**Hand-over after the visit to the engine assembly line**

The customer builds multi-spindle machines that tighten all the bolts of a joint at once. He needs an electric servo nutrunner spindle, 30 N m, with its output beside the motor axis. We would make 400 a year.

**Bolts and space.** Two spindles facing each other must reach bolts 30 mm apart. Side by side in a row they stand at 45 mm pitch. Each may be 385 mm long behind the machine plate and 90 mm wide, loose leads not counted, and weigh 2.6 kg.

**Work.** 3 to 30 N m in both directions, and at least 400 rpm for running bolts down. One tightening every 10 s, with full torque for up to 0.5 s. Life: one million tightenings. The output also takes 98 N, along it or across the middle of its projecting part. Torque must read within 3 %, and angle is logged. The controller checks the torque signal before each cycle.

**What it fits.**
- Plate: 22 H7 bore around the output. Four M5 screws from the front, 18 and 28 mm to one side of the output axis, 14 mm above and below.
- Socket holder: 12 mm shaft standing 28 mm out of the plate's rear face line, 3/8 inch square 15 mm long, 3 mm cross hole 8 mm from the tip.
- Controller: 200 V three-phase for a 100 W motor, 7.5 A peak. It supplies 5 V for position sensing and 12 V for torque electronics, on separate leads. The motor housing must be earthed.

**Surroundings.** Indoors, 5 to 45 °C, oil mist. No grease may drip on the engines.

**Money and shop.** Works cost €2,200 without the controller. We are a spindle and gearbox shop. We can't grind gear teeth, and there is no money for moulds.

## Design

**What the brief comes down to**

At 30 mm between facing outputs, nothing may reach more than 15 mm past the output axis. The 45 mm row pitch limits the height. The motor has 100 W and 7.5 A, yet must give 30 N m at one moment and 400 rpm at another. The 3 % torque reading decides how the tool hangs on its plate.

**Decisions**

1. **Offset last, after the reduction.** The body is 38 mm square. If the motor drove the offset first, the 38 mm reducer would sit around the output, and facing outputs could come no closer than 38 mm. With the offset at the front, only a nose of 13.5 mm radius surrounds the output. Facing noses need 27 mm.

2. **Motor and ratio.** A frameless 100 W motor set, 32 mm across and 82 mm long, gives 0.19 N m/A. Hot and near saturation that is 0.19 × 7.5 × 0.93 × 0.95 = 1.26 N m. Its top speed is 15,000 rpm.
   - A ratio of 32.1 gives 15,000 / 32.1 = 467 rpm.
   - At an assumed 85 % efficiency it gives 1.26 × 32.1 × 0.85 = 34 N m. The controller stops at 30.
   - 30 N m needs 1.10 N m at the motor. For 0.5 s in 10 s that is 1.10 × √0.05 = 0.25 N m effective, under the rated 0.32.

3. **Two planetary stages in one ring.** One stage of this ratio in the same 33.6 mm ring would need a sun about 1.1 mm across. Two equal stages have 18-tooth suns, three 33-tooth planets and 84 ring teeth at module 0.4: (1 + 84/18)² = 32.1.
   - One broach cuts the ring right through the case, which serves both stages and the cost aim. It leaves 1.7 mm of steel under the case's flats.
   - The second stage carries about 31 N m, so each pin takes 31 / (3 × 0.0102) = 1.0 kN. Its planets are 18 mm wide on two HK0509 needle cups each. The first stage has 9 mm and one cup.
   - The first carrier floats and centres itself on its gears.

4. **Offset of 18 mm by two equal gears.** They have 18 teeth, module 1, a 25° pressure angle and 28 mm faces. Each has a 21 mm needle cup at one end and a 12 mm cup at the other, and the gears go in from opposite ends. Between neighbouring cups that leaves 18 − 10.5 − 6 = 1.5 mm of wall. At a 16.5 mm offset the same cups would touch.
   - Tooth force is 30 / 0.009 = 3.3 kN, or 3.7 kN along the line of contact. The small bearing takes nearly 2 kN of it, so it is a full-complement HN0808 with a 6.7 kN static rating.
   - Flank stress is about 1,470 MPa, or 1,740 with a load factor of 1.4. That is above the 1,500 MPa endurance limit, so life is finite. The estimate is 7 million loadings a tooth, still to be tested.

5. **Hexagons that float.** Carrier and output shaft are coupled to the gears by hexagons 9.8 mm across in 10 mm sockets. A tight spline would tie each gear to the bearings of the next housing. The float of 0.1 mm a side lets each gear run in its own two bearings. The price is about 2.2° of free turn each way at each hexagon.

6. **Torque measured on the standing part.** Motor current would include gear losses: if the 15 % loss changes by a fifth, the 3 % is used up. Gauges on the turning shaft would need slip rings or a wireless link. So the tool hangs on its plate through a tube with a gauged neck, 17 mm outside and 15 mm inside.
   - Shear at 30 N m is 30,000 × 8.5 / 3,230 = 79 MPa, which gives a full bridge about 1 mV/V.
   - Eight gauges at ±45° add up torsion and cancel bending and thrust.
   - Guard, bracket and preamplifier box hang on the mounting flange alone, so none of them carries torque past the neck.
   - The preamplifier is to have a switched shunt for the check before each cycle. Its lead provides for it, but the board's circuit isn't in the model yet and must be drawn before release.

7. **Output bearings.** An HK1210 needle bearing at the nose and a 6901 ball bearing stand 47.5 mm apart. 98 N across the middle of the projecting shaft puts 137 N on the needles and 39 N on the balls. The 6901 also takes the thrust.

8. **Motor bearings and coupling.** The rotor runs in a 698, held both ways by circlips, and a 696 preloaded by a wave washer. The input shaft sits on the motor shaft, driven by a 2 mm key, and has no bearing of its own. A third bearing in line would fight the other two. Its set screw is reached through a plugged hole in the adapter.

9. **Position.** A bought hollow-shaft optical encoder of 512 lines also sends the pole signals at power-up, so the drive needs no search move.

10. **Oil, grease and leads.** Lip seals close the nose and the motor side of the reducer, and face joints get flange sealant. Each lead has its own grip: a gland, a clamped grommet or a potted outlet. The motor lead's earth core ends under its own M4 screw on the frame. The encoder and transducer leads arrive as finished harnesses, so their holes let the board plugs pass.

**How each piece is made at 400 a year**

- Transducer body, reducer case, both carriers, rotor shaft: 42CrMo4, turned or milled. The ring teeth are cut in toughened steel and need no hardening afterwards.
- Output shaft, offset gears, planets, suns: 16MnCr5, turned and case-hardened. Teeth are hobbed before hardening; only journals, seats and bores are ground.
- Offset case: aluminium 7075, milled, for mass. Rear plate: C45, milled.
- Adapter, end shields, bracket, box, encoder cap: aluminium 6061, milled.
- Motor frame: extruded 6063, so the relieved corners need no milling.
- Guard, lid, clamp plate, thrust washers: laser-cut. Gasket: cut from nitrile sheet.
- Lead outlet and saddle: PA12 powder, printed, because a mould is ruled out.
- Preamplifier board: FR4, etched and reflowed.
- Bought: motor set, encoder, bearings, pins, shims, seals, gauges, plugs.

**Order of assembly**

1. Bond, wire and coat the gauges. Press in nose bearing and seal, then push in the output shaft with its ball bearing from behind.
2. Load the offset case from both ends and screw it to the transducer. The key passes through the M5 mounting holes.
3. Put the second stage into the reducer case and close it with the rear plate. Stand it on that plate, lower in second sun, first carrier and first planets, and fit the adapter.
4. Screw the reducer to the offset case.
5. Build the motor, phase the encoder, fit cap, key and input shaft. Screw the motor on by its corners and check the set screw.
6. Teeth, needles and washers are greased as they go in. Now press 2 g of grease into the offset case and 5 g into the reducer through their ports, then plug the ports and the access hole.
7. Fit box, bracket, guard, board and lid. Tie the leads, cut off the tie's tail, run in and calibrate.

Service is 1 g of grease in each port every 250,000 tightenings.

**Check against the brief**

| Target | Verdict |
|---|---|
| Facing outputs at 30 mm | met: 27 mm needed, with the tie's tail cut off |
| Row pitch 45 mm | met: 40 mm over the cable tie |
| Length 385, width 90 mm | met: 349 and 79.5 |
| Mass 2.6 kg | met: 2.3 kg |
| 30 N m | met by calculation, in both directions: 34 available at the assumed 85 % |
| 400 rpm | met: 467, but not at full torque; above 8.7 N m only short peaks |
| Duty | met by calculation for the torque peak: 0.25 of 0.32 N m; heating with the rundown at 15,000 rpm to be tested |
| 98 N on the output | met: 137 N on the needles and 98 N of thrust on the balls, against static ratings over 3 and 1.4 kN; the shaft bends at 11 MPa |
| One million tightenings | to be tested; the offset flanks and the cross hole in the square are the critical places, and the hole's notch stress must be worked out first |
| 3 % torque reading, from 3 N m up | to be tested; nose seal and needle friction lie outside the measurement, and the tied transducer lead bridges the neck softly |
| Angle log | met once play is taken up: 512 × 4 × 32.1 = 65,700 counts a turn; twist under torque to be measured; reversal costs nearly 9° in the two hexagons |
| Plate, socket holder | met: 22 g7 pilot, M5 at 18 and 28 mm, 14 above and below; 12 mm shaft 28 out, 9.5 mm square 15 long, 3 mm hole 8 from the tip |
| Controller | met for voltages, motor current and separate leads; the torque signal and its check to be tested with the preamplifier board |
| Earthing | provided; resistance to be tested |
| Temperature, oil mist, no drips | to be tested |
| €2,200 | not costed; parts, hours and the frame's extrusion die must be priced before release; served by the shared ring, two identical offset gears, and bought cups and pins |

Weak spots that stay open: the offset flanks have finite life, and need wider faces if the test falls short. The neck's 1 mm wall carries the whole tool and must be spared knocks; what knock it bears is still to be worked out. There is no brake, and the brief asks for none.

design.py (build123d, millimetres) builds the pieces and their assembly, and ends with product, the parts list, where each made piece names the folder of its shop programs. Its other words: bodies: what moves as one, the first standing still; joins: how the copies of a body hold; joints: a tree, each at 0 in the pose drawn; couples: gears, screws, belts and cables; cables: drawn only; order: each copy with the way it comes from, and how far; show: about six seconds of the product at work; stands: false if it is held, hung or bolted down; mounted: what a wall, door or bench holds; planet: wheels on a carrier; part_of: the larger machine; in_place: wound, tied or threaded where it sits; carries: the load of its use; yearly: how many are made in a year; spec: the ratings, loads, sizes and flows of such a product; drives: what moves each axis; tools: tool points with their payload. Part 1 of 3:

FILE: design.py
"""Servo nutrunner spindle, 30 N m, with offset output.

Pieces of the spindle are built along Z, which runs from the mounting face to the rear; +X points from the
motor axis to the output axis and -Y is up. A station (..._AT) is a distance behind the mounting face.
"""
import math
from collections import namedtuple

from build123d import *


Tapped = namedtuple("Tapped", "spots size depth through", defaults=[False])
Cleared = namedtuple("Cleared", "spots size depth sunk", defaults=[0])
Reamed = namedtuple("Reamed", "spots d depth through", defaults=[False])
InnerTeeth = namedtuple("InnerTeeth", "count backlash bore root")
Step = namedtuple("Step", "d depth lead_in", defaults=[0])  # one diameter of a bore, measured from its mouth


def four(x, y):
    return [(x, y), (-x, y), (-x, -y), (x, -y)]


def polar(radius, angle):
    return radius * math.cos(math.radians(angle)), radius * math.sin(math.radians(angle))


def flipped(holes):
    """The same holes, as they lie on a face that looks forward."""
    return holes._replace(spots=[(x, -y) for x, y in holes.spots])


# ---- Screws and fits
# Cap screws are class 12.9. All screws but the earth screw go in with thread locker, which also seals the holes that run through.
# The face joints of the gear cases and of the motor are closed with anaerobic flange sealant.
PITCH = {2: 0.4, 2.5: 0.45, 3: 0.5, 4: 0.7, 5: 0.8, 10: 1}  # ISO metric; M10 is fine
CLEARANCE = {2: 2.4, 2.5: 2.9, 3: 3.4, 4: 4.5}
HEAD_ROOM = {2.5: 5, 3: 6}  # 0.5 over the head, more than the hole leaves the shank
DRILL_POINT = 140
REAM_STOCK, REAM_RUN_OUT = 0.2, 0.7
PILOT_PLAY, END_PLAY = 0.04, 0.1
PIN_PRESS, RACE_PIN_PRESS = 0.02, 0.025  # m6 dowels and h6 planet pins in reamed holes
CUP_PRESS, STEEL_CUP_PRESS, PLANET_CUP_PRESS = 0.03, 0.02, 0.012  # drawn cups: R6 in aluminium, N6 in steel
RING_PRESS = 0.004  # k5 seats of ball bearings: +1 to +6 um at 6, +1 to +9 um at 17
LEAD_IN = 0.4
INPUT_SCREW_L, HUB_SCREW_L = 5, 4
CLIP_T, CLIP_GROOVE = 1, 1.1  # DIN 471 and DIN 472
SMALL_CLIP_T, SMALL_CLIP_GROOVE = 0.8, 0.9  # DIN 471 8

# ---- Skeleton
BODY, BODY_BEVEL = 38, 1.5
HALF = BODY / 2
OFFSET = 18
AXIS_HEIGHT = 20
TRANSDUCER_L, CASE_L, PLATE_T, REDUCER_L, ADAPTER_L = 54, 54, 8, 59, 20
FRONT_SHIELD_T, FRAME_L, REAR_SHIELD_T, CAP_L = 8, 112, 6, 28
CASE_AT = TRANSDUCER_L
PLATE_AT = CASE_AT + CASE_L
REDUCER_AT = PLATE_AT + PLATE_T
ADAPTER_AT = REDUCER_AT + REDUCER_L
MOTOR_AT = ADAPTER_AT + ADAPTER_L
FRAME_AT = MOTOR_AT + FRONT_SHIELD_T
REAR_SHIELD_AT = FRAME_AT + FRAME_L
CAP_AT = REAR_SHIELD_AT + REAR_SHIELD_T

# ---- Bearings, seals and shims: bore, outside, width
B6901, B6003, B698, B696 = (12, 24, 6), (17, 35, 10), (8, 19, 6), (6, 15, 5)  # all sealed, 2RS
INNER_RING = {B6901: 15.8, B6003: 22.8, B698: 11.5, B696: 8.9}
HK1210, HK1512 = (12, 16, 10), (15, 21, 12)
HN0808 = (8, 12, 8)  # full complement: C0 is 6.7 kN, against 2.0 kN at 30 N m
HK0509 = (5, 9, 9)  # one in a first planet, two side by side in a second: C0 is 1.95 kN, against 0.5 kN
NEEDLE_PLAY, BALL_ROW = 0.03, 2
NOSE_SEAL, INPUT_SEAL = (12, 16, 3), (10, 16, 4)
LARGE_SHIM, SMALL_SHIM, PLANET_SHIM = (15, 21, 0.5), (8, 14, 1), (5, 10, 0.5)  # DIN 988

# ---- Lubrication
# Synthetic EP gear grease, NLGI 1: teeth, needles and washers are greased as they go in, then the offset case takes 2 g and the reducer 5 g
# through a port in its underside. The ports take an M4 nipple, for 1 g more every 250,000 tightenings. Lip seals at both ends keep it in.
GREASE_PLUG_L, GREASE_WAY = 4, (1.5, 12)
GREASE_TAP = Tapped([(0, 0)], 4, GREASE_PLUG_L + 1.1)

# ---- Transducer body, about the output axis
NOSE_R, FLANK = 13.5, 45
FLANGE_T, FLANGE_BACK = 8, 15.5  # the straight side lies this far beyond the motor axis
PILOT_D, PILOT_L = 21.98, 3  # 22 g7, for the machine plate
MOUNT_SPOTS = [(-18, 14), (-28, 14), (-28, -14), (-18, -14)]
MOUNT_TAPS = Tapped(MOUNT_SPOTS, 5, FLANGE_T, True)
FLANGE_HOLES = Cleared(MOUNT_SPOTS, 4, FLANGE_T)  # the key reaches these screws through the mounting holes
TUBE_D, TUBE_BORE, TUBE_FILLET = 18, 15, 1.6
NECK_D, NECK_L, NECK_AT = 17, 18, 27  # the gauged section
THRUST_SEAT = 4.5  # the rest of the 6901 stands out as the offset case's pilot
THRUST_AT = TRANSDUCER_L - THRUST_SEAT
NOSE_BORE = [Step(HK1210[1] - STEEL_CUP_PRESS, NOSE_SEAL[2] + HK1210[2], LEAD_IN)]
TUBE_BORES = [Step(B6901[1], THRUST_SEAT, LEAD_IN), Step(20, THRUST_SEAT + 1), Step(TUBE_BORE, TRANSDUCER_L - HK1210[2] + 1)]
BRACKET_SPOTS = [(-8, 6.5), (-8, -6.5)]
BRACKET_HOLES = Cleared([(x - OFFSET, y) for x, y in BRACKET_SPOTS], 3, FLANGE_T, 3.5)
FRONT_DOWEL_X, REAR_DOWEL_X, DOWEL = -11, -22, (4, 10)
FLANGE_DOWEL = Reamed([(FRONT_DOWEL_X - OFFSET, 0)], DOWEL[0], 5.3)
# The front row of four gauges lies at +45 degrees, the rear row at -45. Two opposite gauges of a row, in series, are one arm of the bridge,
# and neighbouring arms are of opposite hand: torsion adds up, bending and thrust cancel.
GAUGE_L, GAUGE_ARC, GAUGE_T, GAUGE_ROW = 5, 28, 0.15, 3.5
GAUGE_PLACES = [(NECK_AT + row, turn) for row in (-GAUGE_ROW, GAUGE_ROW) for turn in (45, 135, 225, 315)]
TERMINAL_L, TERMINAL_ARC, TERMINAL_T = 6, 32, 0.3
COAT_D, COAT_L = 20, 24  # buries gauges, wires and terminal, and ends on the tube beyond the neck
COAT_FLATS = 18.2  # above and below, between the gauges: the guard's mouth slides over them without touching

SHAFT_D, REACH = 12, 28
SQUARE, SQUARE_L, TIP_EDGE = 9.5, 15, 1.8
CROSS_D, CROSS_FROM_TIP = 3, 8
HEX, HEX_PLAY, HEX_BLANK = 10, 0.2, 11.2  # the drive hexagons float in the gears' sockets, so that each gear runs in its own two bearings alone
SHAFT_HEX_AT, SHAFT_END = 58.1, 69.5
SHAFT_STEPS = [(SHAFT_D, THRUST_AT - 3), (14.4, THRUST_AT), (B6901[0] + RING_PRESS, SHAFT_HEX_AT), (HEX_BLANK + RING_PRESS, SHAFT_END)]
SHAFT_GROOVE = (11.5, THRUST_AT + B6901[2])  # DIN 471 12: diameter, start

# ---- Offset gears, 1 : 1, about the middle of the teeth
# 30 N m gives 1470 MPa on the flanks, and 1740 with a load factor of 1.4, which they bear 7 million times a tooth (ISO 6336, limit 1500 MPa).
OFFSET_MODULE, OFFSET_TEETH, OFFSET_FACE, OFFSET_BACKLASH, OFFSET_PRESSURE = 1, 18, 28, 0.08, 25
SMALL_JOURNAL_L, LARGE_JOURNAL_L = 8.9, 11.7
GEAR_START, GEAR_END = -OFFSET_FACE / 2 - SMALL_JOURNAL_L, OFFSET_FACE / 2 + LARGE_JOURNAL_L
GEAR_STEPS = [(HN0808[0], -OFFSET_FACE / 2), (OFFSET_MODULE * (OFFSET_TEETH + 2), OFFSET_FACE / 2), (HK1512[0], GEAR_END)]
UNDERCUT, UNDERCUT_L, UNDERCUT_R = 0.4, 1.8, 0.6  # at the roots of both journals, for the quench and the grinding wheel
SMALL_UNDERCUT = (HN0808[0] - UNDERCUT, -OFFSET_FACE / 2 - UNDERCUT_L, -OFFSET_FACE / 2, UNDERCUT_R)
LARGE_UNDERCUT = (HK1512[0] - UNDERCUT, OFFSET_FACE / 2, OFFSET_FACE / 2 + UNDERCUT_L, UNDERCUT_R)
SOCKET_DEPTH, SOCKET_PILOT, SOCKET_R, SOCKET_LEAD_IN, CHIP_ROOM = 12, 10.1, 0.6, 1.2, 3
GEAR_SIDE = OFFSET_FACE / 2 + END_PLAY  # to either shim
FRONT_CUP_DEPTH = 2.8  # clear of the output shaft's circlip
STAGGER = 0.2  # each gear stands toward its socket, so that its teeth clear the other's large shim
OUTPUT_GEAR_AT = CASE_AT + FRONT_CUP_DEPTH + HK1512[2] + LARGE_SHIM[2] + GEAR_SIDE
INPUT_GEAR_AT = OUTPUT_GEAR_AT + STAGGER


def gear_bore(middle, through):
    """Seat, chamber, seat and knock-out hole for a gear whose middle lies that far from the mouth."""
    floor = middle + GEAR_SIDE + SMALL_SHIM[2]
    return [Step(HK1512[1] - CUP_PRESS, middle - GEAR_SIDE, LEAD_IN), Step(20.5, floor), Step(HN0808[1] - CUP_PRESS, floor + HN0808[2], 0.3), Step(9, through)]


# ---- Offset case and its rear plate, about the motor axis
CASE_FLANGE, WAIST = 14, 27
PLATE_W, PLATE_BEVEL = 55, 8.5
CASE_PILOT_D = 25
CASE_PILOT = (CASE_PILOT_D - PILOT_PLAY, 2.5)  # centres the rear plate, and lengthens the seat of the rear cup
CASE_TOP = CASE_L + CASE_PILOT[1]
INPUT_BORE = gear_bore(CASE_AT + CASE_TOP - INPUT_GEAR_AT, CASE_TOP)
OUTPUT_BORE = [Step(B6901[1], B6901[2] - THRUST_SEAT + END_PLAY, 0.3), *gear_bore(OUTPUT_GEAR_AT - CASE_AT, CASE_L)]
CASE_PORT = (OFFSET / 2, WAIST / 2, OUTPUT_GEAR_AT - CASE_AT)  # grease goes in at the mesh
CASE_FRONT_TAPS = Tapped([(x + OFFSET, y) for x, y in MOUNT_SPOTS], 4, 9.2)
CASE_FRONT_DOWEL = Reamed([(FRONT_DOWEL_X, 0)], DOWEL[0] - PIN_PRESS, DOWEL[1] / 2)
CASE_REAR_TAPS = Tapped(four(22.5, 9.5), 3, 6.2)
CASE_REAR_DOWEL = CASE_FRONT_DOWEL._replace(spots=[(REAR_DOWEL_X, 0)])
PLATE_DOWEL = FLANGE_DOWEL._replace(spots=CASE_REAR_DOWEL.spots)
PLATE_SEAT = 3  # the 6003 lies across the joint and centres the reducer
PLATE_BORE = [Step(B6003[1], PLATE_SEAT + END_PLAY, 0.3), Step(30, PLATE_SEAT + 2), Step(CASE_PILOT_D, PLATE_T)]
PLATE_REAR_HOLES = Cleared(CASE_REAR_TAPS.spots, 3, PLATE_T, 3.3)
PLATE_FRONT_HOLES = PLATE_REAR_HOLES._replace(spots=four(16, 13))  # their screws hold 38 N m of the ring's reaction by friction
CLOCK_PIN = (2.5, 8)  # it bears 29 N m more in shear
PLATE_PIN = Reamed([(11.5, 16.2)], CLOCK_PIN[0], 4.3)

# ---- Reducer: two equal planetary stages in one ring
MODULE, SUN, PLANET, RING, BACKLASH = 0.4, 18, 33, 84, 0.04
STAGE = 1 + RING / SUN
ORBIT = MODULE * (SUN + PLANET) / 2
PLANET_ANGLES = (0, 120, 240)
PIN_SPOTS = [polar(ORBIT, angle) for angle in PLANET_ANGLES]
SUN_D, PLANET_D, RING_BORE = MODULE * (SUN + 2), MODULE * (PLANET + 2), MODULE * (RING - 2)
RING_TEETH = InnerTeeth(RING, 1.5 * BACKLASH, RING_BORE, MODULE * (RING + 2.5))
FIRST_FACE, SECOND_FACE, TOOTH_EDGE = HK0509[2], 2 * HK0509[2], 0.2
PIN_D, PLANET_BORE = HK0509[0], HK0509[1] - PLANET_CUP_PRESS
FIRST_PIN_L, FIRST_PIN_SEAT, SECOND_PIN_L, SECOND_PIN_SEAT = 14, 4.5, 24, 2.5
KNOCK_OUT = 2.5  # each pin is pressed down to a step, and can be driven out from behind
WASHER = (10, 32.4, 1)
CARRIER_AT = REDUCER_AT - PLATE_SEAT + B6003[2]  # the output carrier's origin, its bearing shoulder
CARRIER_D, CARRIER_START, CARRIER_HEX_END = 31, -25, -12.4
WINDOW_FROM, WINDOW_L, WINDOW_W, WINDOW_R, WINDOW_FLOOR = 5, SECOND_FACE + 2 * END_PLAY, 17.4, 2.2, 2
CARRIER_END = WINDOW_FROM + WINDOW_L + 3.5
CARRIER_STEPS = [(HEX_BLANK, CARRIER_HEX_END), (B6003[0] + RING_PRESS, 0), (20, 1), (CARRIER_D, CARRIER_END)]
CARRIER_GROOVE = (16.2, -B6003[2] - CLIP_GROOVE)  # DIN 471 17
SUN_ROOM = Step(9, CARRIER_END - WINDOW_FROM + 0.2)
CARRIER_PINS = Reamed(PIN_SPOTS, PIN_D - RACE_PIN_PRESS, CARRIER_END - WINDOW_FROM + SECOND_PIN_SEAT)
SECOND_STAGE_AT = CARRIER_AT + WINDOW_FROM + END_PLAY
MID_WASHER_AT = CARRIER_AT + CARRIER_END + END_PLAY
DISC_AT, DISC_T = MID_WASHER_AT + WASHER[2] + END_PLAY, 6  # the front of the first carrier: its origin, and that of the second sun
DISC_STEPS = [(CARRIER_D, DISC_T)]
DISC_PINS = CARRIER_PINS._replace(depth=FIRST_PIN_SEAT)
SPLINE_D = MODULE * SUN  # the second sun's teeth, turned down to a shoulder, are its spline in the first carrier
SPLINE = InnerTeeth(SUN, BACKLASH / 2, 6.5, SPLINE_D + 0.1)
SUN_START, SUN_STEPS = SECOND_STAGE_AT - DISC_AT, [(SUN_D, 0), (SPLINE_D, DISC_T - 0.2)]
FIRST_STAGE_AT = DISC_AT + DISC_T + PLANET_SHIM[2] + END_PLAY
REAR_WASHER_AT = FIRST_STAGE_AT + FIRST_FACE + 2 * END_PLAY
RING_FROM, RING_EDGE = CARRIER_AT - REDUCER_AT, 1  # the teeth run right through, and their tips centre the adapter
REDUCER_BORE = [Step(B6003[1], RING_FROM, 0.3), Step(RING_BORE, REDUCER_L)]
REDUCER_PORT = (14.5, HALF, DISC_AT + DISC_T / 2 - REDUCER_AT)  # grease goes in between the stages, where no planet runs
REDUCER_FRONT_TAPS = CASE_REAR_TAPS._replace(spots=PLATE_FRONT_HOLES.spots)
REDUCER_FRONT_PIN = Reamed(PLATE_PIN.spots, CLOCK_PIN[0], CLOCK_PIN[1] / 2)
REDUCER_REAR_TAPS = Tapped(four(10.5, 16.5), 2.5, 5.8)
REDUCER_REAR_PIN = Reamed([(15.5, 13)], CLOCK_PIN[0], CLOCK_PIN[1] / 2)

# ---- Adapter and input shaft
ADAPTER_PILOT = (RING_BORE - PILOT_PLAY, ADAPTER_AT - REAR_WASHER_AT - WASHER[2])
MOTOR_PILOT_D, MOTOR_PCD = 30, 46  # the usual flange of 100 W servo motors
HUB_ROOM = Step(18.5, 17)  # dry: the lip seal keeps the grease out of it and of the motor
ADAPTER_BORE = [Step(MOTOR_PILOT_D, 3, LEAD_IN), HUB_ROOM, Step(INPUT_SEAL[1], HUB_ROOM.depth + INPUT_SEAL[2], LEAD_IN), Step(12, ADAPTER_L + ADAPTER_PILOT[1])]
ADAPTER_HOLES = Cleared(REDUCER_REAR_TAPS.spots, REDUCER_REAR_TAPS.size, ADAPTER_L)
ADAPTER_PIN = REDUCER_REAR_PIN._replace(depth=PLATE_PIN.depth)
ADAPTER_TAPS = Tapped(four(*polar(MOTOR_PCD / 2, 45)), 3, 9)
PLUG_Z, PLUG_L, PLUG_HEAD, PLUG_KEY = 8, 8, 10, 3  # DIN 7991 M5 x 8: it plugs the access hole, flush, and tightens on its countersink
PLUG_TAP = Tapped([(0, PLUG_Z)], 5, HALF - HUB_ROOM.d / 2 + 0.5, True)
PLUG_CONE = (PLUG_HEAD - PLUG_TAP.size) / 2
# The input shaft has no bearing of its own: it sits on the motor shaft, and the floating first carrier centres itself on it.
# A key drives it; the set screw, which can be checked through the plug's hole, keeps it against the shaft's end.
INPUT_AT = MOTOR_AT - HUB_ROOM.depth + 0.5  # the input shaft's origin, the front of its hub
HUB_D, HUB_END, SEAL_LEAD_IN = 17, 13, (0.6, 1)
SEAL_UNDERCUT = (INPUT_SEAL[0] - UNDERCUT, -UNDERCUT_L, 0, UNDERCUT_R)
SUN_NECK, SUN_FILLET, RUN_OUT = 6, 1, 6  # the neck is the hob's run-out
INPUT_START, INPUT_TEETH_END = (FIRST_STAGE_AT + 0.3 + z - INPUT_AT for z in (0, FIRST_FACE))
INPUT_NECK_END = INPUT_TEETH_END + RUN_OUT
HUB_BORE = Reamed([(0, 0)], B698[0], 11)
HUB_TAP = Tapped([(0, ADAPTER_AT + PLUG_Z - INPUT_AT)], 4, HUB_D / 2 - 3, True)
KEY, KEY_L, KEY_SEAT, KEY_AT = 2, 8, 1.2, 183.3  # DIN 6885 A 2 x 2 x 8
KEYWAY_W, KEYWAY_TOP, KEYWAY_RELIEF = KEY + 0.01, B698[0] / 2 + 1, 2.5  # it runs out in a hole opposite the set screw

# ---- Motor
FLUTE_R = 3.2  # the corners are relieved for the flange screws and their key
FLAT_HALF = ADAPTER_TAPS.spots[0][0] - FLUTE_R
STATOR_D, STATOR_BORE, STACK_L, STACK_FROM = 32, 17.6, 82, 11
WINDING = (19, 27.5, 6)  # the encapsulated end turns keep 1.75 from the frame and 2 from the front shield
MAGNET_D, GLUE_LINE = 17, 0.04
FRAME_FRONT_D, FRAME_RAW_BORE = 31, 30
FRAME_BORE = [Step(STATOR_D, FRAME_L - STACK_FROM, LEAD_IN), Step(FRAME_FRONT_D, FRAME_L)]
FRAME_TAPS = Tapped(four(15.5, 10), 2.5, 6)  # at both ends
FRONT_PILOT = (MOTOR_PILOT_D - PILOT_PLAY, 2.5)
FRONT_SPIGOT, REAR_SPIGOT = (FRAME_FRONT_D - PILOT_PLAY, 3), (STATOR_D - PILOT_PLAY, 3)
FRONT_SEAT = 8.3  # two circlips hold the 698, and with it the rotor, both ways
FRONT_SHIELD_BORE = [Step(B698[1], FRONT_SEAT, LEAD_IN), Step(16, FRONT_SPIGOT[1] + FRONT_SHIELD_T + FRONT_PILOT[1])]
FRONT_SHIELD_GROOVE = (20, FRONT_SEAT - B698[2])  # DIN 472 19: diameter, depth of its far side
FRONT_SHIELD_HOLES = Cleared(FRAME_TAPS.spots, 2.5, FRONT_SHIELD_T, 3)
CORNER_HOLES = Cleared(ADAPTER_TAPS.spots, 3, FRONT_SHIELD_T)
NOTCH_W, NOTCH_DEPTH = 6.2, 4  # room for the heads of the adapter's screws
WAVE_GAP, WAVE_WASHER, WAVES, WAVE_SQUEEZE = 1, (11.4, 14.8, 0.15), 3, 0.6  # 14 N of preload
CAP_ROOM = Step(31, 23, LEAD_IN)
CAP_PILOT = (CAP_ROOM.d - PILOT_PLAY, 2)
RIM_R, RIM_L = 18.7, 2.5  # the rear shield ends in a round band under the cap's edge
REAR_SHIELD_BORE = [Step(B696[1], B696[2] + WAVE_GAP, LEAD_IN), Step(7, REAR_SPIGOT[1] + REAR_SHIELD_T + CAP_PILOT[1])]
REAR_SHIELD_HOLES = Cleared(FRAME_TAPS.spots[::2], 2.5, REAR_SHIELD_T, 3)
REAR_SHIELD_PASSES = Cleared(FRAME_TAPS.spots[1::2], 2.5, REAR_SHIELD_T)
ROTOR_AT = FRAME_AT + FRONT_SPIGOT[1] - FRONT_SHIELD_GROOVE[1]  # the rotor shaft's origin, its front bearing shoulder
ROTOR_D, ROTOR_SPAN = 12, REAR_SHIELD_AT - REAR_SPIGOT[1] - ROTOR_AT
ROTOR_START, ROTOR_END, SLIP = INPUT_AT + HUB_END - HUB_BORE.depth - ROTOR_AT, ROTOR_SPAN + 20, 0.01  # both ends g6
ROTOR_GROOVE = (7.6, -B698[2] - SMALL_CLIP_GROOVE)  # DIN 471 8
ROTOR_STEPS = [(B698[0] - SLIP, ROTOR_GROOVE[1] - 1), (B698[0] + RING_PRESS, 0), (10, 2), (ROTOR_D, ROTOR_SPAN - 2), (8.4, ROTOR_SPAN),
               (B696[0] + RING_PRESS, ROTOR_SPAN + B696[2] + 1), (B696[0] - SLIP, ROTOR_END)]
DRIVE_FLAT, FLAT_L = 3.4, 6  # from the axis

# ---- Motor lead outlet, on the frame's -X side; spots are across it and from its front
# The stator's flying leads and the earth core run unspliced in the lead's sheath. After the earth test the outlet is filled with potting,
# which bonds to frame and sheath and buries the earth terminal; the port bush keeps it out of the motor.
OUTLET_AT, OUTLET_L, OUTLET_W, OUTLET_H, OUTLET_EDGE = 290, 25, 21, 12, 1
OUTLET_CREST, OUTLET_TAIL, OUTLET_BASE = 11, 6, (24.6, 2.5)
OUTLET_LEAD, OUTLET_GRIP, OUTLET_WALL = 6.5, 5, 1.5
SADDLE_H, SADDLE_BITE, SADDLE_LUGS, PRINT_PLAY = 5, 1, (8.4, 1.6, 1.5), 0.25  # the outlet's screws squeeze the sheath onto the saddle
OUTLET_HOLES, SCALLOP_R = Cleared([(10, 11), (-10, 11)], 2, OUTLET_BASE[1]), 2.3
FILL_SPOT, FILL_D = (0, 8), 3
PORT_SPOT, EARTH_SPOT = (-4.3, 18), (4.7, 19)


def on_frame(*spots):
    return [(u, v + OUTLET_AT - FRAME_AT) for u, v in spots]


OUTLET_TAPS = Tapped(on_frame(*OUTLET_HOLES.spots), 2, 7.5, True)
WIRE_PORT_D, PHASE_WIRE = 4.9, 1.2  # the port squeezes its bush by a tenth
PORT_BUSH, PHASE_SPOTS = [(2.2, -3), (2.7, -2.4), (2.7, 0), (3.2, 0), (3.2, 0.8)], [polar(1.1, angle) for angle in (150, 270, 30)]
EARTH_TAP = Tapped(on_frame(EARTH_SPOT), 4, 4.6, True)  # its seat is masked from the anodising
EARTH_WASHER = (4.3, 8, 0.5)  # DIN 6798 A, drawn without its teeth
LUG_EYE, LUG_REACH, LUG_BARREL = (4.3, 8, 0.8), 12, (1.6, 3.2, 5)  # DIN 46234 4-1
LUG_KNEE, LUG_RISE, LUG_TURN = 5, 30, -12  # bent up and turned toward the lead

# ---- Encoder and its cap
EAR_HALF, EAR_R, EAR_BLEND, CAP_EDGE = 13.5, 1.5, 5.5, 0.5
WING_ROOT, WING_TIP, WING_REAR, WING_ANGLE = 20.5, 29.5, 24, 35
WING_Z = (WING_TIP - WING_ROOT) / math.tan(math.radians(WING_ANGLE))
WING_OUT = (-math.cos(math.radians(WING_ANGLE)), 0, -math.sin(math.radians(WING_ANGLE)))
WING_FACE = Plane((-(WING_ROOT + WING_TIP) / 2, 0, WING_Z / 2), x_dir=(0, 1, 0), z_dir=WING_OUT)
WING_WAY, GROMMET_SEAT = (10.5, 14), Step(13, 1.6)  # the lead's board plug passes
CAP_HOLES = Cleared(REAR_SHIELD_PASSES.spots, 2.5, CAP_L, 4)
CLAMP_PLATE, CLAMP_PLATE_R = (24, 13, 1.5), 2
CLAMP_TAPS = Tapped([(9, 0), (-9, 0)], 2, 4.2)
BUSH_D, GROMMET_IN, GROMMET_OUT = 8.5, 8, 5.5
GROMMET = [(5.25, -GROMMET_IN), (5.25, -1.8), (6.2, -1.8), (6.2, 0.2), (4.2, 0.2), (4.2, 2), (3.5, GROMMET_OUT)]  # the plate squeezes its flange onto the lead
# The encoder runs on bearings of its own, and its two spring feet only keep it from turning. To phase it, direct current through U and V
# holds the rotor while the hollow shaft is turned on the round shaft end until the index shows, and locked; the feet's slots give the last degrees.
ENCODER_AT = CAP_AT + CAP_PILOT[1]
ENCODER_TAPS = Tapped([(0, 12), (0, -12)], 2, 5.2)
ENCODER_D, ENCODER_FROM, ENCODER_TO, ENCODER_FLAT = 24, 6, 17, 8
FOOT_W, FOOT_T, FOOT_FROM, FOOT_TO, FOOT_SLOT = 8, 0.4, 8.6, 14.4, (4.6, 2.2)
HOLLOW_FROM, HOLLOW_STEPS = 1, [(13, 5.5), (9, 10)]
HOLLOW_TAP = Tapped([(0, 3.25)], 3, 4.2, True)
ENCODER_SOCKET_Z, SOCKET_GRIP = 12, 0.04  # its friction lock
BOARD_T, BOARD_HOLE = 1.6, 2.2
SOCKET_DEEP, SOCKET_H, SOCKET_WALL, HOUSING_OUT = 4.2, 2.9, 0.4, 2  # JST SH, 1 mm pitch

# ---- Guard, bracket and preamplifier box
GUARD_R, GUARD_T, GUARD_AT, GUARD_L = 12, 0.8, 9, 36  # 1 clear of both flanges, so that no torque passes by the neck; the coat seals the gauges
GUARD_BEND, GUARD_FLAT, GUARD_EAR = 1.5, 1, 17.7
GUARD_NOTCH = (2.5, 4)  # in each ear's rear corner, under the head of a flange screw, which turns with the body and must not touch
GUARD_SCREW_X, GUARD_SCREWS_AT = 5, (15.5, 31.5)
BOX_W, BOX_L, BOX_H, BOX_R, BOX_AT = 31, 54, 22, 1.5, 9
BOX_OUTER = OFFSET - 66
BOX_INNER = BOX_OUTER + BOX_W
BRACKET_L, TONGUE_L, TONGUE_HALF = 32, 7.4, 9.3
TONGUE_END = GUARD_AT + GUARD_L - FLANGE_T
BRACKET_TAPS = Tapped(BRACKET_SPOTS, 3, 6.4)
GUARD_TAPS = Tapped([(GUARD_SCREW_X, at - FLANGE_T) for at in GUARD_SCREWS_AT], 2.5, 5)
BOX_SCREWS_AT, BOX_SCREW_GRIP, WIRE_WAY_D = (19.5, 35.5), 15.4, 6.9  # the bridge's plug passes
SLEEVE, SLEEVE_PROUD, POTTING_L = (3, 7, 30), 0.3, 5  # comes on the bridge's wires, follows their plug into the way and is potted at its end
BRIDGE_WIRE, BRIDGE_LANES = 0.6, (-1.05, -0.35, 0.35, 1.05)
BRACKET_CROSS = Cleared([(0, at - FLANGE_T) for at in BOX_SCREWS_AT], 2.5, TONGUE_L - BOX_INNER, TONGUE_L - BOX_INNER - BOX_SCREW_GRIP)
LID_T, GASKET_T, GASKET_W, REBATE = 2, 1, 1.6, 0.8  # the lid bears on metal and squeezes the gasket by a fifth
TUB_H = BOX_H - LID_T
BOX_MID = BOX_AT + BOX_L / 2
POCKET_X, POCKET_W, POCKET_L, POCKET_R, LEDGE_H = -1, 23, 42, 3.5, 6.5
WELL_Y, WELL_L, BOX_FLOOR = -3, 20, 2
LID_TAPS = Tapped(four(BOX_W / 2 - 3, BOX_L / 2 - 3.5), 2, 4.7)
LID_SINK = 4.5  # ISO 10642 M2
BOX_SIDE_TAPS = Tapped([(at - BOX_MID, BOX_H / 2) for at in BOX_SCREWS_AT], 2.5, (BOX_W - POCKET_W) / 2 - POCKET_X + 1, True)
GLAND_X = -6
GLAND_TAP = Tapped([(-GLAND_X, BOX_H / 2)], 10, (BOX_L - POCKET_L) / 2 + 1.5, True)
GLAND_WASHER = (10.2, 14.5, 1)
BOARD_Y, BOARD_W, BOARD_L, BOARD_R = -3.2, 22, 34.6, 3
BOARD_SPOTS = [(-7.5, -13.8), (7.5, 13.8)]
BOARD_TAPS = Tapped([(x + POCKET_X, y + BOARD_Y) for x, y in BOARD_SPOTS], 2, 4.1)
LEAD_SOCKET, BRIDGE_SOCKET = (-4, 13.8), (5.6, NECK_AT - BOX_MID - BOARD_Y)
BOX_LABEL, MOTOR_LABEL, LABEL_T = (24, 30), (24, 52), 0.1
BOX_LABEL_AT, MOTOR_LABEL_AT = 33, 288

# ---- Leads, their tie and their plugs (diameter, end of each step)
# Encoder and transducer leads come finished and tested, with grommet, clamp plate or gland threaded on.
# The transducer lead's board plug goes end first (5.8 across its corners) through the M10 hole, ahead of its gland.
MOTOR_LEAD, ENCODER_LEAD, SENSOR_LEAD = 6.5, 6, 5.5
TIE_AT, TIE_W, TIE_T, TIE_HEAD, TIE_TAIL, TIE_DROOP = 235, 3.6, 1, (4.5, 6, 6), 37, 9
ENCODER_BOOT = [(5, 0), (5.5, 0.5), (6.8, 20)]
ENCODER_PLUG = [(15.5, 2), (18, 5.5), (16, 7), (20, 34), (23.5, 48), (18.5, 52.5)]
SENSOR_BOOT = [(4, 0), (4.8, 1), (5, 9), (7, 20), (7, 30), (6.3, 33)]
SENSOR_PLUG = [(12.5, 2), (14.5, 14), (11.5, 21)]
MOTOR_BOOT = [(5, 0), (10, 1.5), (11.5, 4), (11.5, 7), (13, 8), (14.5, 22), (14.5, 34)]
MOTOR_PLUG = [(25, 12), (29, 28), (22, 36)]
PLUG_MOUTH = 6
ENCODER_PLUG_LIES, SENSOR_PLUG_LIES, MOTOR_PLUG_LIES = (-74, -48.5, -8), (-67.5, 200, -86), (-100, -39, 165)


# ---- Outlines and features that the pieces share
def front(z):
    return Plane((0, 0, z), x_dir=(1, 0, 0), z_dir=(0, 0, -1))


def rear(z):
    return Plane.XY.offset(z)


def side(angle, distance):
    """A face whose normal lies at that angle about Z; its second coordinate is z."""
    return Plane((*polar(distance, angle), 0), x_dir=(*polar(1, angle + 90), 0), z_dir=(*polar(1, angle), 0))


def underside(spot):
    return Plane(spot, x_dir=(-1, 0, 0), z_dir=(0, 1, 0))


def stepped(start, steps, edge=LEAD_IN):
    """Half outline (radius, z) of a row of cylinders (diameter, end), with chamfered outside corners."""
    radii, points = [0, *(d / 2 for d, _ in steps), 0], []
    for before, r, after, (_, end) in zip(radii, radii[1:], radii[2:], steps):
        a, b = (min(edge, r - other) for other in (before, after))
        points += [(r - a, start), (r, start + a)] if a > 0.1 else [(r, start)]
        points += [(r, end - b), (r - b, end)] if b > 0.1 else [(r, end)]
        start = end
    return [p for p, q in zip(points, [(0, 0), *points]) if math.dist(p, q) > 1e-6]


def half_section(outline, bore=0):
    with BuildSketch(Plane.XZ) as section:
        Polygon((bore / 2, outline[0][1]), *outline, (bore / 2, outline[-1][1]), align=None)
    return section.sketch


def outline_sketch(corners, plane=Plane.XY):
    """A polygon of corners (x, y) or (x, y, radius), counter-clockwise."""
    with BuildSketch(plane) as sketch:
        Polygon(*[c[:2] for c in corners], align=None)
        for x, y, radius in (c for c in corners if len(c) == 3):
            fillet(sketch.vertices().sort_by_distance((x, y, 0))[0], radius)
    return sketch.sketch


def bevelled(width, height, bevel):
    x, y = width / 2, height / 2
    return [(x, y - bevel), (x - bevel, y), (bevel - x, y), (-x, y - bevel), (-x, bevel - y), (bevel - x, -y), (x - bevel, -y), (x, bevel - y)]


def nosed(half, back, axis=OFFSET):
    """Two flanks that meet in the round nose about the output axis; back holds the other corners above y = 0, from the motor axis."""
    apex = OFFSET + NOSE_R / math.sin(math.radians(FLANK))
    upper = [(apex - half / math.tan(math.radians(FLANK)), half), *back]
    corners = [(apex, 0, NOSE_R), *upper, *((x, -y, *r) for x, y, *r in reversed(upper) if y)]
    return [(x - OFFSET + axis, *rest) for x, *rest in corners]


def fluted():
    """The motor's section: a square with a round-bottomed relief along each corner."""
    corners, quarter = [], [(HALF, FLAT_HALF - 0.6), (HALF - 0.6, FLAT_HALF), (FLAT_HALF, FLAT_HALF, FLUTE_R), (FLAT_HALF, HALF - 0.6), (FLAT_HALF - 0.6, HALF)]
    for _ in range(4):
        corners += quarter
        quarter = [(-y, x, *r) for x, y, *r in quarter]
    return corners


SQUARE_OUTLINE = bevelled(BODY, BODY, BODY_BEVEL)
PLATE_OUTLINE = bevelled(PLATE_W, BODY, PLATE_BEVEL)
FLANGE_OUTLINE = nosed(HALF, [(-FLANGE_BACK, HALF)], axis=0)
CASE_FRONT_OUTLINE = nosed(HALF, [(-FLANGE_BACK, HALF)])
CASE_REAR_OUTLINE = nosed(HALF, PLATE_OUTLINE[2:4])
WAIST_CORNER = (-math.sqrt(FLANGE_BACK ** 2 - (WAIST / 2) ** 2), WAIST / 2)
WAIST_OUTLINE = nosed(WAIST / 2, [WAIST_CORNER])
MOTOR_OUTLINE = fluted()
SOCKET_OUTLINE = [(*polar(HEX / math.sqrt(3), angle), SOCKET_R) for angle in range(0, 360, 60)]


def flank(module, teeth, backlash, radii, pressure=20):
    """(radius, half the tooth's angle) on an involute."""
    base = module * teeth / 2 * math.cos(math.radians(pressure))

    def involute(r):
        angle = math.acos(min(base / r, 1))
        return math.tan(angle) - angle

    half = (math.pi * module / 2 - backlash) / (module * teeth) + involute(module * teeth / 2)
    return [(r, math.degrees(half - involute(r))) for r in radii]


def tooth_gaps(module, teeth, backlash, z, pressure=20):
    """The gaps of a spur gear that has a tooth on +X."""
    pitch = module * teeth / 2
    root, beyond = pitch - 1.25 * module, pitch + 1.1 * module
    low = max(pitch * math.cos(math.radians(pressure)), root + 0.3 * module)
    a, b, c, d = (polar(r, half - 180 / teeth) for r, half in flank(module, teeth, backlash, (root, low, pitch + 0.1 * module, beyond), pressure))
    with BuildSketch() as gap:
        with BuildLine():
            Line((a[0], 0), a)
            Line(a, b)
            ThreePointArc(b, c, d)
            Line(d, (beyond + module, 0))
            mirror(about=Plane.XZ)
        make_face()
    with BuildSketch(rear(z)) as gaps:
        with PolarLocations(0, teeth, 180 / teeth):
            add(gap.sketch)
    return gaps.sketch


def inner_flank(teeth, points):
    """One flank of an inner gear's gap, from just inside its bore to its root."""
    low, high = teeth.bore / 2 - 0.05, teeth.root / 2
    return flank(MODULE, teeth.count, -teeth.backlash, [low + (high - low) * k / (points - 1) for k in range(points)])


def inner_gaps(teeth, z):
    """The gaps of an inner gear that has a gap on +X."""
    a, b, c = (polar(*spot) for spot in inner_flank(teeth, 3))
    with BuildSketch() as gap:
        with BuildLine():
            Line((a[0], 0), a)
            ThreePointArc(a, b, c)
            Line(c, (c[0], 0))
            mirror(about=Plane.XZ)
        make_face()
    with BuildSketch(rear(z)) as gaps:
        with PolarLocations(0, teeth.count):
            add(gap.sketch)
    return gaps.sketch


def point_length(d):
    return d / 2 / math.tan(math.radians(DRILL_POINT / 2))


def core_depth(holes):
    """How deep the tap drill's full diameter goes."""
    return holes.depth + 2 * PITCH[holes.size]


def reaming_drill(holes):
    return round(holes.d - REAM_STOCK, 1)


def sink(plane, spots, outline):
    """Cuts a round hole of the half outline (radius, depth) at each spot of a face."""
    with BuildPart(mode=Mode.PRIVATE) as cutter:
        with BuildSketch(Plane.XZ):
            Polygon((0, 0), *((r, -depth) for r, depth in outline), *([(0, -outline[-1][1])] if outline[-1][0] else []), align=None)
        revolve(axis=Axis.Z)
    with Locations(*(plane.location * Pos(*spot) for spot in spots)):
        add(cutter.part, mode=Mode.SUBTRACT)


def drill(plane, spots, d, depth):
    sink(plane, spots, [(d / 2, 0), (d / 2, depth), (0, depth + point_length(d))])


def tap(plane, holes):
    sink(plane, holes.spots, [(holes.size / 2, 0), (holes.size / 2, holes.depth)])
    if not holes.through:
        drill(plane, holes.spots, holes.size - PITCH[holes.size], core_depth(holes))


def ream(plane, holes):
    sink(plane, holes.spots, [(holes.d / 2 + 0.3, 0), (holes.d / 2, 0.3), (holes.d / 2, holes.depth)])
    if not holes.through:
        drill(plane, holes.spots, reaming_drill(holes), holes.depth + REAM_RUN_OUT)


def clear(plane, holes):
    counterbore = [Step(HEAD_ROOM[holes.size], holes.sunk)] if holes.sunk else []
    bore(plane, [*counterbore, Step(CLEARANCE[holes.size], holes.depth)], holes.spots)


def bore(plane, steps, spots=((0, 0),)):
    outline, mouth = [], 0
    for d, depth, lead_in in steps:
        outline += [(d / 2 + lead_in, mouth)] * bool(lead_in) + [(d / 2, mouth + lead_in), (d / 2, depth)]
        mouth = depth
    sink(plane, spots, outline)


def grease_port(spot):
    tap(underside(spot), GREASE_TAP)
    drill(underside(spot), GREASE_TAP.spots, *GREASE_WAY)


def spigot(plane, d, length):
    with BuildPart(mode=Mode.PRIVATE) as boss:
        revolve(half_section([(d / 2, 0), (d / 2, length - LEAD_IN), (d / 2 - LEAD_IN, length)]), Axis.Z)
    with Locations(plane):
        add(boss.part)


def band(inside, outside, width, z=0, mode=Mode.ADD):
    revolve(half_section([(outside / 2, z), (outside / 2, z + width)], inside), Axis.Z, mode=mode)


def neck(d, start, end, radius):
    """Turns a shaft down to d between start and end, with that radius at both roots."""
    with BuildSketch(Plane.XZ, mode=Mode.PRIVATE) as waste:
        with Locations((d / 2, start)):
            RectangleRounded(4 * radius, end - start, radius, align=(Align.MIN, Align.MIN))
    revolve(waste.sketch, Axis.Z, mode=Mode.SUBTRACT)


def flats(across, count, start, end, turn=0):
    """Cuts a square or hexagon on a shaft."""
    with BuildSketch(rear(start), mode=Mode.PRIVATE) as waste:
        Circle(across)
        RegularPolygon(across / 2, count, major_radius=False, rotation=turn, mode=Mode.SUBTRACT)
    extrude(waste.sketch, end - start, mode=Mode.SUBTRACT)


STANDING = (Align.CENTER, Align.CENTER, Align.MIN)


# ---- Transducer
def sensing_tube():
    with BuildPart(mode=Mode.PRIVATE) as tube:
        Cylinder(TUBE_D / 2 + TUBE_FILLET, TRANSDUCER_L, align=STANDING)
        neck(TUBE_D, FLANGE_T, TRANSDUCER_L - FLANGE_T, TUBE_FILLET)
        neck(NECK_D, NECK_AT - NECK_L / 2, NECK_AT + NECK_L / 2, TUBE_FILLET)
    return tube.part


def make_transducer_body():
    with BuildPart() as body:
        for z in (0, TRANSDUCER_L - FLANGE_T):
            extrude(outline_sketch(FLANGE_OUTLINE, rear(z)), FLANGE_T)
        add(sensing_tube())
        spigot(front(0), PILOT_D, PILOT_L)
        bore(front(-PILOT_L), NOSE_BORE)
        bore(rear(TRANSDUCER_L), TUBE_BORES)
        tap(front(0), MOUNT_TAPS)
        clear(front(0), BRACKET_HOLES)
        clear(rear(TRANSDUCER_L), FLANGE_HOLES)
        ream(rear(TRANSDUCER_L), FLANGE_DOWEL)
    return body.part


SHAFT_OUTLINE = [(SHAFT_D / 2 - TIP_EDGE, -REACH), (SHAFT_D / 2, TIP_EDGE - REACH), *stepped(-REACH, SHAFT_STEPS)[2:]]


def make_output_shaft():
    with BuildPart() as shaft:
        revolve(half_section(SHAFT_OUTLINE), Axis.Z)
        band(SHAFT_GROOVE[0], SHAFT_D + 1, CLIP_GROOVE, SHAFT_GROOVE[1], Mode.SUBTRACT)
        flats(SQUARE, 4, -REACH, SQUARE_L - REACH, 45)
        flats(HEX - HEX_PLAY, 6, SHAFT_HEX_AT, SHAFT_END, 30)
        drill(side(0, SQUARE / 2), [(0, CROSS_FROM_TIP - REACH)], CROSS_D, SQUARE)
    return shaft.part


def guard_turn():
    """The angle by which the guard's ears are bent back from its round part."""
    radii = GUARD_R + GUARD_BEND
    return math.degrees(math.acos((TONGUE_HALF + GUARD_T + GUARD_BEND) / math.hypot(radii, GUARD_FLAT)) - math.atan2(GUARD_FLAT, radii))


def guard_root():
    """How far from the output axis the flat of an ear begins."""
    turn = math.radians(guard_turn())
    return (GUARD_R + GUARD_BEND) * math.sin(turn) + GUARD_FLAT * math.cos(turn)


def make_guard():
    turn = guard_turn()
    with BuildPart() as guard:
        with BuildSketch():
            with BuildLine():
                for skin in (0, GUARD_T):
                    radius, ear = GUARD_R - GUARD_T + skin, TONGUE_HALF + skin
                    wrap = CenterArc((0, 0), radius, 0, 90 + turn)
                    land = PolarLine(wrap @ 1, GUARD_FLAT, 180 + turn)
                    TangentArc(land @ 1, (-guard_root(), ear), tangent=land % 1)
                    Line((-guard_root(), ear), (-GUARD_EAR, ear))
                Line((-GUARD_EAR, TONGUE_HALF), (-GUARD_EAR, TONGUE_HALF + GUARD_T))
                mirror(about=Plane.XZ)
            make_face()
        extrude(amount=GUARD_L, dir=(0, 0, 1))
        with Locations((-GUARD_EAR, 0, GUARD_L)):
            Box(GUARD_NOTCH[0], 2 * GUARD_R, GUARD_NOTCH[1], align=(Align.MIN, Align.CENTER, Align.MAX), mode=Mode.SUBTRACT)
        drill(side(-90, GUARD_R), [(GUARD_SCREW_X - OFFSET, at - GUARD_AT) for at in GUARD_SCREWS_AT], CLEARANCE[GUARD_TAPS.size], 2 * GUARD_R)
    return guard.part


def make_box_bracket():
    """It hangs on the mounting flange alone, so that neither guard nor box bridges the neck. Its tongue closes the guard's open side."""
    with BuildPart() as bracket:
        Box(-BOX_INNER, BOX_H, BRACKET_L, align=(Align.MAX, Align.CENTER, Align.MIN))
        Box(TONGUE_L, 2 * TONGUE_HALF, TONGUE_END, align=(Align.MIN, Align.CENTER, Align.MIN))
        tap(front(0), BRACKET_TAPS)
        tap(side(-90, TONGUE_HALF), GUARD_TAPS)
        tap(side(90, TONGUE_HALF), GUARD_TAPS._replace(spots=[(-u, v) for u, v in GUARD_TAPS.spots]))
        clear(side(0, TONGUE_L), BRACKET_CROSS)
        drill(side(0, TONGUE_L), [(0, NECK_AT - FLANGE_T)], WIRE_WAY_D, BRACKET_CROSS.depth)
    return bracket.part


def gasket_seat():
    with BuildSketch(mode=Mode.PRIVATE) as seat:
        with Locations((POCKET_X, 0)):
            RectangleRounded(POCKET_W + 2 * GASKET_W, POCKET_L + 2 * GASKET_W, POCKET_R + GASKET_W)
    return seat.sketch


def make_preamp_box():
    """Built standing on its floor, with Y along the spindle."""
    with BuildPart() as box:
        with BuildSketch():
            RectangleRounded(BOX_W, BOX_L, BOX_R)
        extrude(amount=TUB_H)
        for floor, y, length in ((LEDGE_H, 0, POCKET_L), (BOX_FLOOR, WELL_Y, WELL_L)):
            with BuildSketch(rear(floor)):
                with Locations((POCKET_X, y)):
                    RectangleRounded(POCKET_W, length, POCKET_R)
            extrude(amount=TUB_H, mode=Mode.SUBTRACT)
        with BuildSketch(rear(TUB_H)):
            add(gasket_seat())
        extrude(amount=-REBATE, mode=Mode.SUBTRACT)
        tap(rear(TUB_H), LID_TAPS)
        tap(rear(LEDGE_H), BOARD_TAPS)
        tap(side(0, BOX_W / 2), BOX_SIDE_TAPS)
        drill(side(0, BOX_W / 2), [(NECK_AT - BOX_MID, BOX_H / 2)], WIRE_WAY_D, BOX_SIDE_TAPS.depth)
        tap(side(90, BOX_L / 2), GLAND_TAP)
    return box.part


def make_box_lid():
    with BuildPart() as lid:
        with BuildSketch():
            RectangleRounded(BOX_W, BOX_L, BOX_R)
        extrude(amount=LID_T)
        with Locations(*((x, y, LID_T) for x, y in LID_TAPS.spots)):
            CounterSinkHole(CLEARANCE[LID_TAPS.size] / 2, LID_SINK / 2, counter_sink_angle=90)
    return lid.part


def make_lid_gasket():
    with BuildPart() as gasket:
        with BuildSketch():
            add(gasket_seat())
            with Locations((POCKET_X, 0)):
                RectangleRounded(POCKET_W, POCKET_L, POCKET_R, mode=Mode.SUBTRACT)
        extrude(amount=GASKET_T)
    return gasket.part


def make_preamp_board():
    with BuildPart() as board:
        with BuildSketch():
            RectangleRounded(BOARD_W, BOARD_L, BOARD_R)
            with Locations(*BOARD_SPOTS):
                Circle(BOARD_HOLE / 2, mode=Mode.SUBTRACT)
        extrude(amount=BOARD_T)
    return board.part


# ---- Offset stage
def waist_section():
    with BuildSketch() as waist:
        Circle(FLANGE_BACK)
        Rectangle(BODY, WAIST, mode=Mode.INTERSECT)
        add(outline_sketch(WAIST_OUTLINE))
    return waist.sketch


def make_offset_case():
    with BuildPart() as case:
        extrude(outline_sketch(CASE_FRONT_OUTLINE), CASE_FLANGE)
        with BuildSketch(rear(CASE_FLANGE)):
            add(waist_section())
        extrude(amount=CASE_L - 2 * CASE_FLANGE)
        extrude(outline_sketch(CASE_REAR_OUTLINE, rear(CASE_L - CASE_FLANGE)), CASE_FLANGE)
        spigot(rear(CASE_L), *CASE_PILOT)
        bore(front(0), OUTPUT_BORE, [(OFFSET, 0)])
        bore(rear(CASE_TOP), INPUT_BORE)
        grease_port(CASE_PORT)
        tap(front(0), CASE_FRONT_TAPS)
        ream(front(0), CASE_FRONT_DOWEL)
        tap(rear(CASE_L), CASE_REAR_TAPS)
        ream(rear(CASE_L), CASE_REAR_DOWEL)
    return case.part


def make_offset_gear():
    with BuildPart() as gear:
        revolve(half_section(stepped(GEAR_START, GEAR_STEPS)), Axis.Z)
        neck(*SMALL_UNDERCUT)
        neck(*LARGE_UNDERCUT)
        extrude(tooth_gaps(OFFSET_MODULE, OFFSET_TEETH, OFFSET_BACKLASH, -OFFSET_FACE / 2, OFFSET_PRESSURE), OFFSET_FACE, dir=(0, 0, 1), mode=Mode.SUBTRACT)
        drill(rear(GEAR_END), [(0, 0)], SOCKET_PILOT, SOCKET_DEPTH + CHIP_ROOM)
        bore(rear(GEAR_END), [Step(SOCKET_PILOT, SOCKET_DEPTH, SOCKET_LEAD_IN)])
        extrude(outline_sketch(SOCKET_OUTLINE, rear(GEAR_END)), -SOCKET_DEPTH, mode=Mode.SUBTRACT)
    return gear.part


def make_rear_plate():
    with BuildPart() as plate:
        extrude(outline_sketch(PLATE_OUTLINE), PLATE_T)
        bore(rear(PLATE_T), PLATE_BORE)
        bore(front(0), [Step(CASE_PILOT_D, CASE_PILOT[1], LEAD_IN)])
        clear(rear(PLATE_T), PLATE_REAR_HOLES)
        ream(rear(PLATE_T), PLATE_PIN)
        clear(front(0), PLATE_FRONT_HOLES)
        ream(front(0), PLATE_DOWEL)
    return plate.part


# ---- Reducer
def make_reducer_case():
    """The ring gear is broached through the toughened case itself, where its flanks see 500 MPa; it is not nitrided"""
    with BuildPart() as case:
        extrude(outline_sketch(SQUARE_OUTLINE), REDUCER_L)
        bore(front(0), REDUCER_BORE)
        bore(rear(REDUCER_L), [Step(RING_BORE, 2 * RING_EDGE, RING_EDGE)])
        grease_port(REDUCER_PORT)
        tap(front(0), REDUCER_FRONT_TAPS)
        ream(front(0), flipped(REDUCER_FRONT_PIN))
        tap(rear(REDUCER_L), REDUCER_REAR_TAPS)
        ream(rear(REDUCER_L), REDUCER_REAR_PIN)
        extrude(inner_gaps(RING_TEETH, 0), REDUCER_L, dir=(0, 0, 1), mode=Mode.SUBTRACT)
    return case.part

def make_output_carrier():
    """Spur planets have no thrust, and these turn at 1200 rpm at most: they run straight between the windows' ends."""
    with BuildPart() as carrier:
        revolve(half_section(stepped(CARRIER_START, CARRIER_STEPS)), Axis.Z)
        band(CARRIER_GROOVE[0], B6003[0] + 1, CLIP_GROOVE, CARRIER_GROOVE[1], Mode.SUBTRACT)
        flats(HEX - HEX_PLAY, 6, CARRIER_START, CARRIER_HEX_END)
        drill(rear(CARRIER_END), [(0, 0)], SUN_ROOM.d, SUN_ROOM.depth)
        for angle in PLANET_ANGLES:
            with BuildSketch(side(angle, WINDOW_FLOOR)):
                with Locations((0, WINDOW_FROM + WINDOW_L / 2)):
                    RectangleRounded(WINDOW_W, WINDOW_L, WINDOW_R)
            extrude(amount=CARRIER_D / 2, mode=Mode.SUBTRACT)
        ream(rear(CARRIER_END), CARRIER_PINS)
        drill(rear(CARRIER_END), PIN_SPOTS, KNOCK_OUT, CARRIER_END)
    return carrier.part


def make_first_carrier():
    with BuildPart() as carrier:
        revolve(half_section(stepped(0, DISC_STEPS, TOOTH_EDGE), SPLINE.bore), Axis.Z)
        extrude(inner_gaps(SPLINE, 0), DISC_T, dir=(0, 0, 1), mode=Mode.SUBTRACT)
        ream(rear(DISC_T), DISC_PINS)
        drill(rear(DISC_T), PIN_SPOTS, KNOCK_OUT, DISC_T)
    return carrier.part


def make_second_sun():
    with BuildPart() as sun:
        revolve(half_section(stepped(SUN_START, SUN_STEPS, TOOTH_EDGE)), Axis.Z)
        extrude(tooth_gaps(MODULE, SUN, BACKLASH, SUN_START), DISC_T - SUN_START, dir=(0, 0, 1), mode=Mode.SUBTRACT)
    return sun.part


def planet(face):
    with BuildPart() as gear:
        revolve(half_section(stepped(0, [(PLANET_D, face)], TOOTH_EDGE)), Axis.Z)
        for end in (front(0), rear(face)):
            bore(end, [Step(PLANET_BORE, face, 0.3)])
        extrude(tooth_gaps(MODULE, PLANET, BACKLASH, 0), face, dir=(0, 0, 1), mode=Mode.SUBTRACT)
    return gear.part


def make_first_planet():
    return planet(FIRST_FACE)


def make_second_planet():
    return planet(SECOND_FACE)


def make_thrust_washer():
    return ring(*WASHER)


INPUT_OUTLINE = [*stepped(INPUT_START, [(SUN_D, 0)], 0.3)[:2], (SUN_D / 2, INPUT_NECK_END),
                 (INPUT_SEAL[0] / 2 - SEAL_LEAD_IN[0], INPUT_NECK_END), (INPUT_SEAL[0] / 2, INPUT_NECK_END + SEAL_LEAD_IN[1]), (INPUT_SEAL[0] / 2, 0),
                 *stepped(0, [(HUB_D, HUB_END)], 0.3)]
KEYWAY_OUTLINE = [(KEYWAY_W / 2, 0), (KEYWAY_W / 2, KEYWAY_TOP), (-KEYWAY_W / 2, KEYWAY_TOP), (-KEYWAY_W / 2, 0)]


def make_input_shaft():
    with BuildPart() as shaft:
        revolve(half_section(INPUT_OUTLINE), Axis.Z)
        neck(SUN_NECK, INPUT_TEETH_END, INPUT_NECK_END, SUN_FILLET)
        neck(*SEAL_UNDERCUT)
        extrude(tooth_gaps(MODULE, SUN, BACKLASH, INPUT_START), INPUT_TEETH_END + SUN_FILLET - INPUT_START, dir=(0, 0, 1), mode=Mode.SUBTRACT)
        ream(rear(HUB_END), HUB_BORE)
        tap(side(-90, HUB_D / 2), HUB_TAP)
        drill(side(90, HUB_D / 2), HUB_TAP.spots, KEYWAY_RELIEF, HUB_TAP.depth)
        extrude(outline_sketch(KEYWAY_OUTLINE, rear(HUB_END)), HUB_TAP.spots[0][1] - HUB_END, mode=Mode.SUBTRACT)
    return shaft.part


def make_motor_adapter():
    with BuildPart() as adapter:
        extrude(outline_sketch(SQUARE_OUTLINE), ADAPTER_L)
        spigot(front(0), *ADAPTER_PILOT)
        bore(rear(ADAPTER_L), ADAPTER_BORE)
        clear(rear(ADAPTER_L), ADAPTER_HOLES)
        tap(rear(ADAPTER_L), ADAPTER_TAPS)
        ream(front(0), flipped(ADAPTER_PIN))
        tap(side(-90, HALF), PLUG_TAP)
        sink(side(-90, HALF), PLUG_TAP.spots, [(PLUG_HEAD / 2, 0), (PLUG_TAP.size / 2, PLUG_CONE)])
    return adapter.part


# ---- Motor and encoder
def make_front_shield():
    with BuildPart() as shield:
        extrude(outline_sketch(SQUARE_OUTLINE), FRONT_SHIELD_T)
        with BuildSketch():
            with Locations(*((x, y + math.copysign(NOTCH_W / 2, y)) for x, y in ADAPTER_HOLES.spots)):
                SlotCenterToCenter(NOTCH_W, NOTCH_W, rotation=90)
        extrude(amount=NOTCH_DEPTH, mode=Mode.SUBTRACT)
        spigot(front(0), *FRONT_PILOT)
        spigot(rear(FRONT_SHIELD_T), *FRONT_SPIGOT)
        bore(rear(FRONT_SHIELD_T + FRONT_SPIGOT[1]), FRONT_SHIELD_BORE)
        band(0, FRONT_SHIELD_GROOVE[0], CLIP_GROOVE, FRONT_SHIELD_T + FRONT_SPIGOT[1] - FRONT_SHIELD_GROOVE[1], Mode.SUBTRACT)
        clear(front(0), FRONT_SHIELD_HOLES)
        clear(front(0), CORNER_HOLES)
    return shield.part


def make_motor_frame():
    with BuildPart() as frame:
        extrude(outline_sketch(MOTOR_OUTLINE), FRAME_L)
        bore(rear(FRAME_L), FRAME_BORE)
        bore(front(0), [Step(FRAME_FRONT_D, STACK_FROM, LEAD_IN)])
        for end in (front(0), rear(FRAME_L)):
            tap(end, FRAME_TAPS)
        drill(side(180, HALF), on_frame(PORT_SPOT), WIRE_PORT_D, HALF / 2)
        tap(side(180, HALF), OUTLET_TAPS)
        tap(side(180, HALF), EARTH_TAP)
    return frame.part


def make_rear_shield():
    with BuildPart() as shield:
        extrude(outline_sketch(MOTOR_OUTLINE), REAR_SHIELD_T)
        with BuildSketch(rear(REAR_SHIELD_T)):
            Circle(BODY)
            add(rim_section(), mode=Mode.SUBTRACT)
        extrude(amount=-RIM_L, mode=Mode.SUBTRACT)
        spigot(front(0), *REAR_SPIGOT)
        spigot(rear(REAR_SHIELD_T), *CAP_PILOT)
        bore(front(-REAR_SPIGOT[1]), REAR_SHIELD_BORE)
        clear(rear(REAR_SHIELD_T), REAR_SHIELD_HOLES)
        clear(rear(REAR_SHIELD_T), REAR_SHIELD_PASSES)
        tap(rear(REAR_SHIELD_T + CAP_PILOT[1]), ENCODER_TAPS)
    return shield.part


def key_outline(z):
    """The key as seen from +Y, with its front end at z."""
    with BuildSketch(mode=Mode.PRIVATE) as outline:
        with Locations((0, z + KEY_L / 2)):
            SlotOverall(KEY_L, KEY, rotation=90)
    return outline.sketch


def make_rotor_shaft():
    with BuildPart() as shaft:
        revolve(half_section(stepped(ROTOR_START, ROTOR_STEPS)), Axis.Z)
        band(ROTOR_GROOVE[0], ROTOR_D, SMALL_CLIP_GROOVE, ROTOR_GROOVE[1], Mode.SUBTRACT)
        with Locations((0, -DRIVE_FLAT, ROTOR_START)):
            Box(ROTOR_D, ROTOR_D, FLAT_L, align=(Align.CENTER, Align.MAX, Align.MIN), mode=Mode.SUBTRACT)
        with BuildSketch(side(90, B698[0] / 2 - KEY_SEAT)):
            add(key_outline(KEY_AT - ROTOR_AT))
        extrude(amount=KEY, mode=Mode.SUBTRACT)
    return shaft.part


def cap_section(radius=HALF, ears=HALF):
    """A round body between the screw ears on one side and the cable wing on the other."""
    with BuildSketch() as section:
        add(outline_sketch([(ears, -EAR_HALF, EAR_R), (ears, EAR_HALF, EAR_R), (-WING_TIP, EAR_HALF), (-WING_TIP, -EAR_HALF)]))
        with BuildSketch():
            Circle(radius)
            Rectangle(BODY - 2 * EAR_R, 2 * BODY, mode=Mode.INTERSECT)
        fillet([v for v in section.vertices() if abs(math.hypot(v.X, v.Y) - radius) < 0.01], EAR_BLEND)
    return section.sketch


def rim_section():
    return cap_section(RIM_R, WING_TIP)
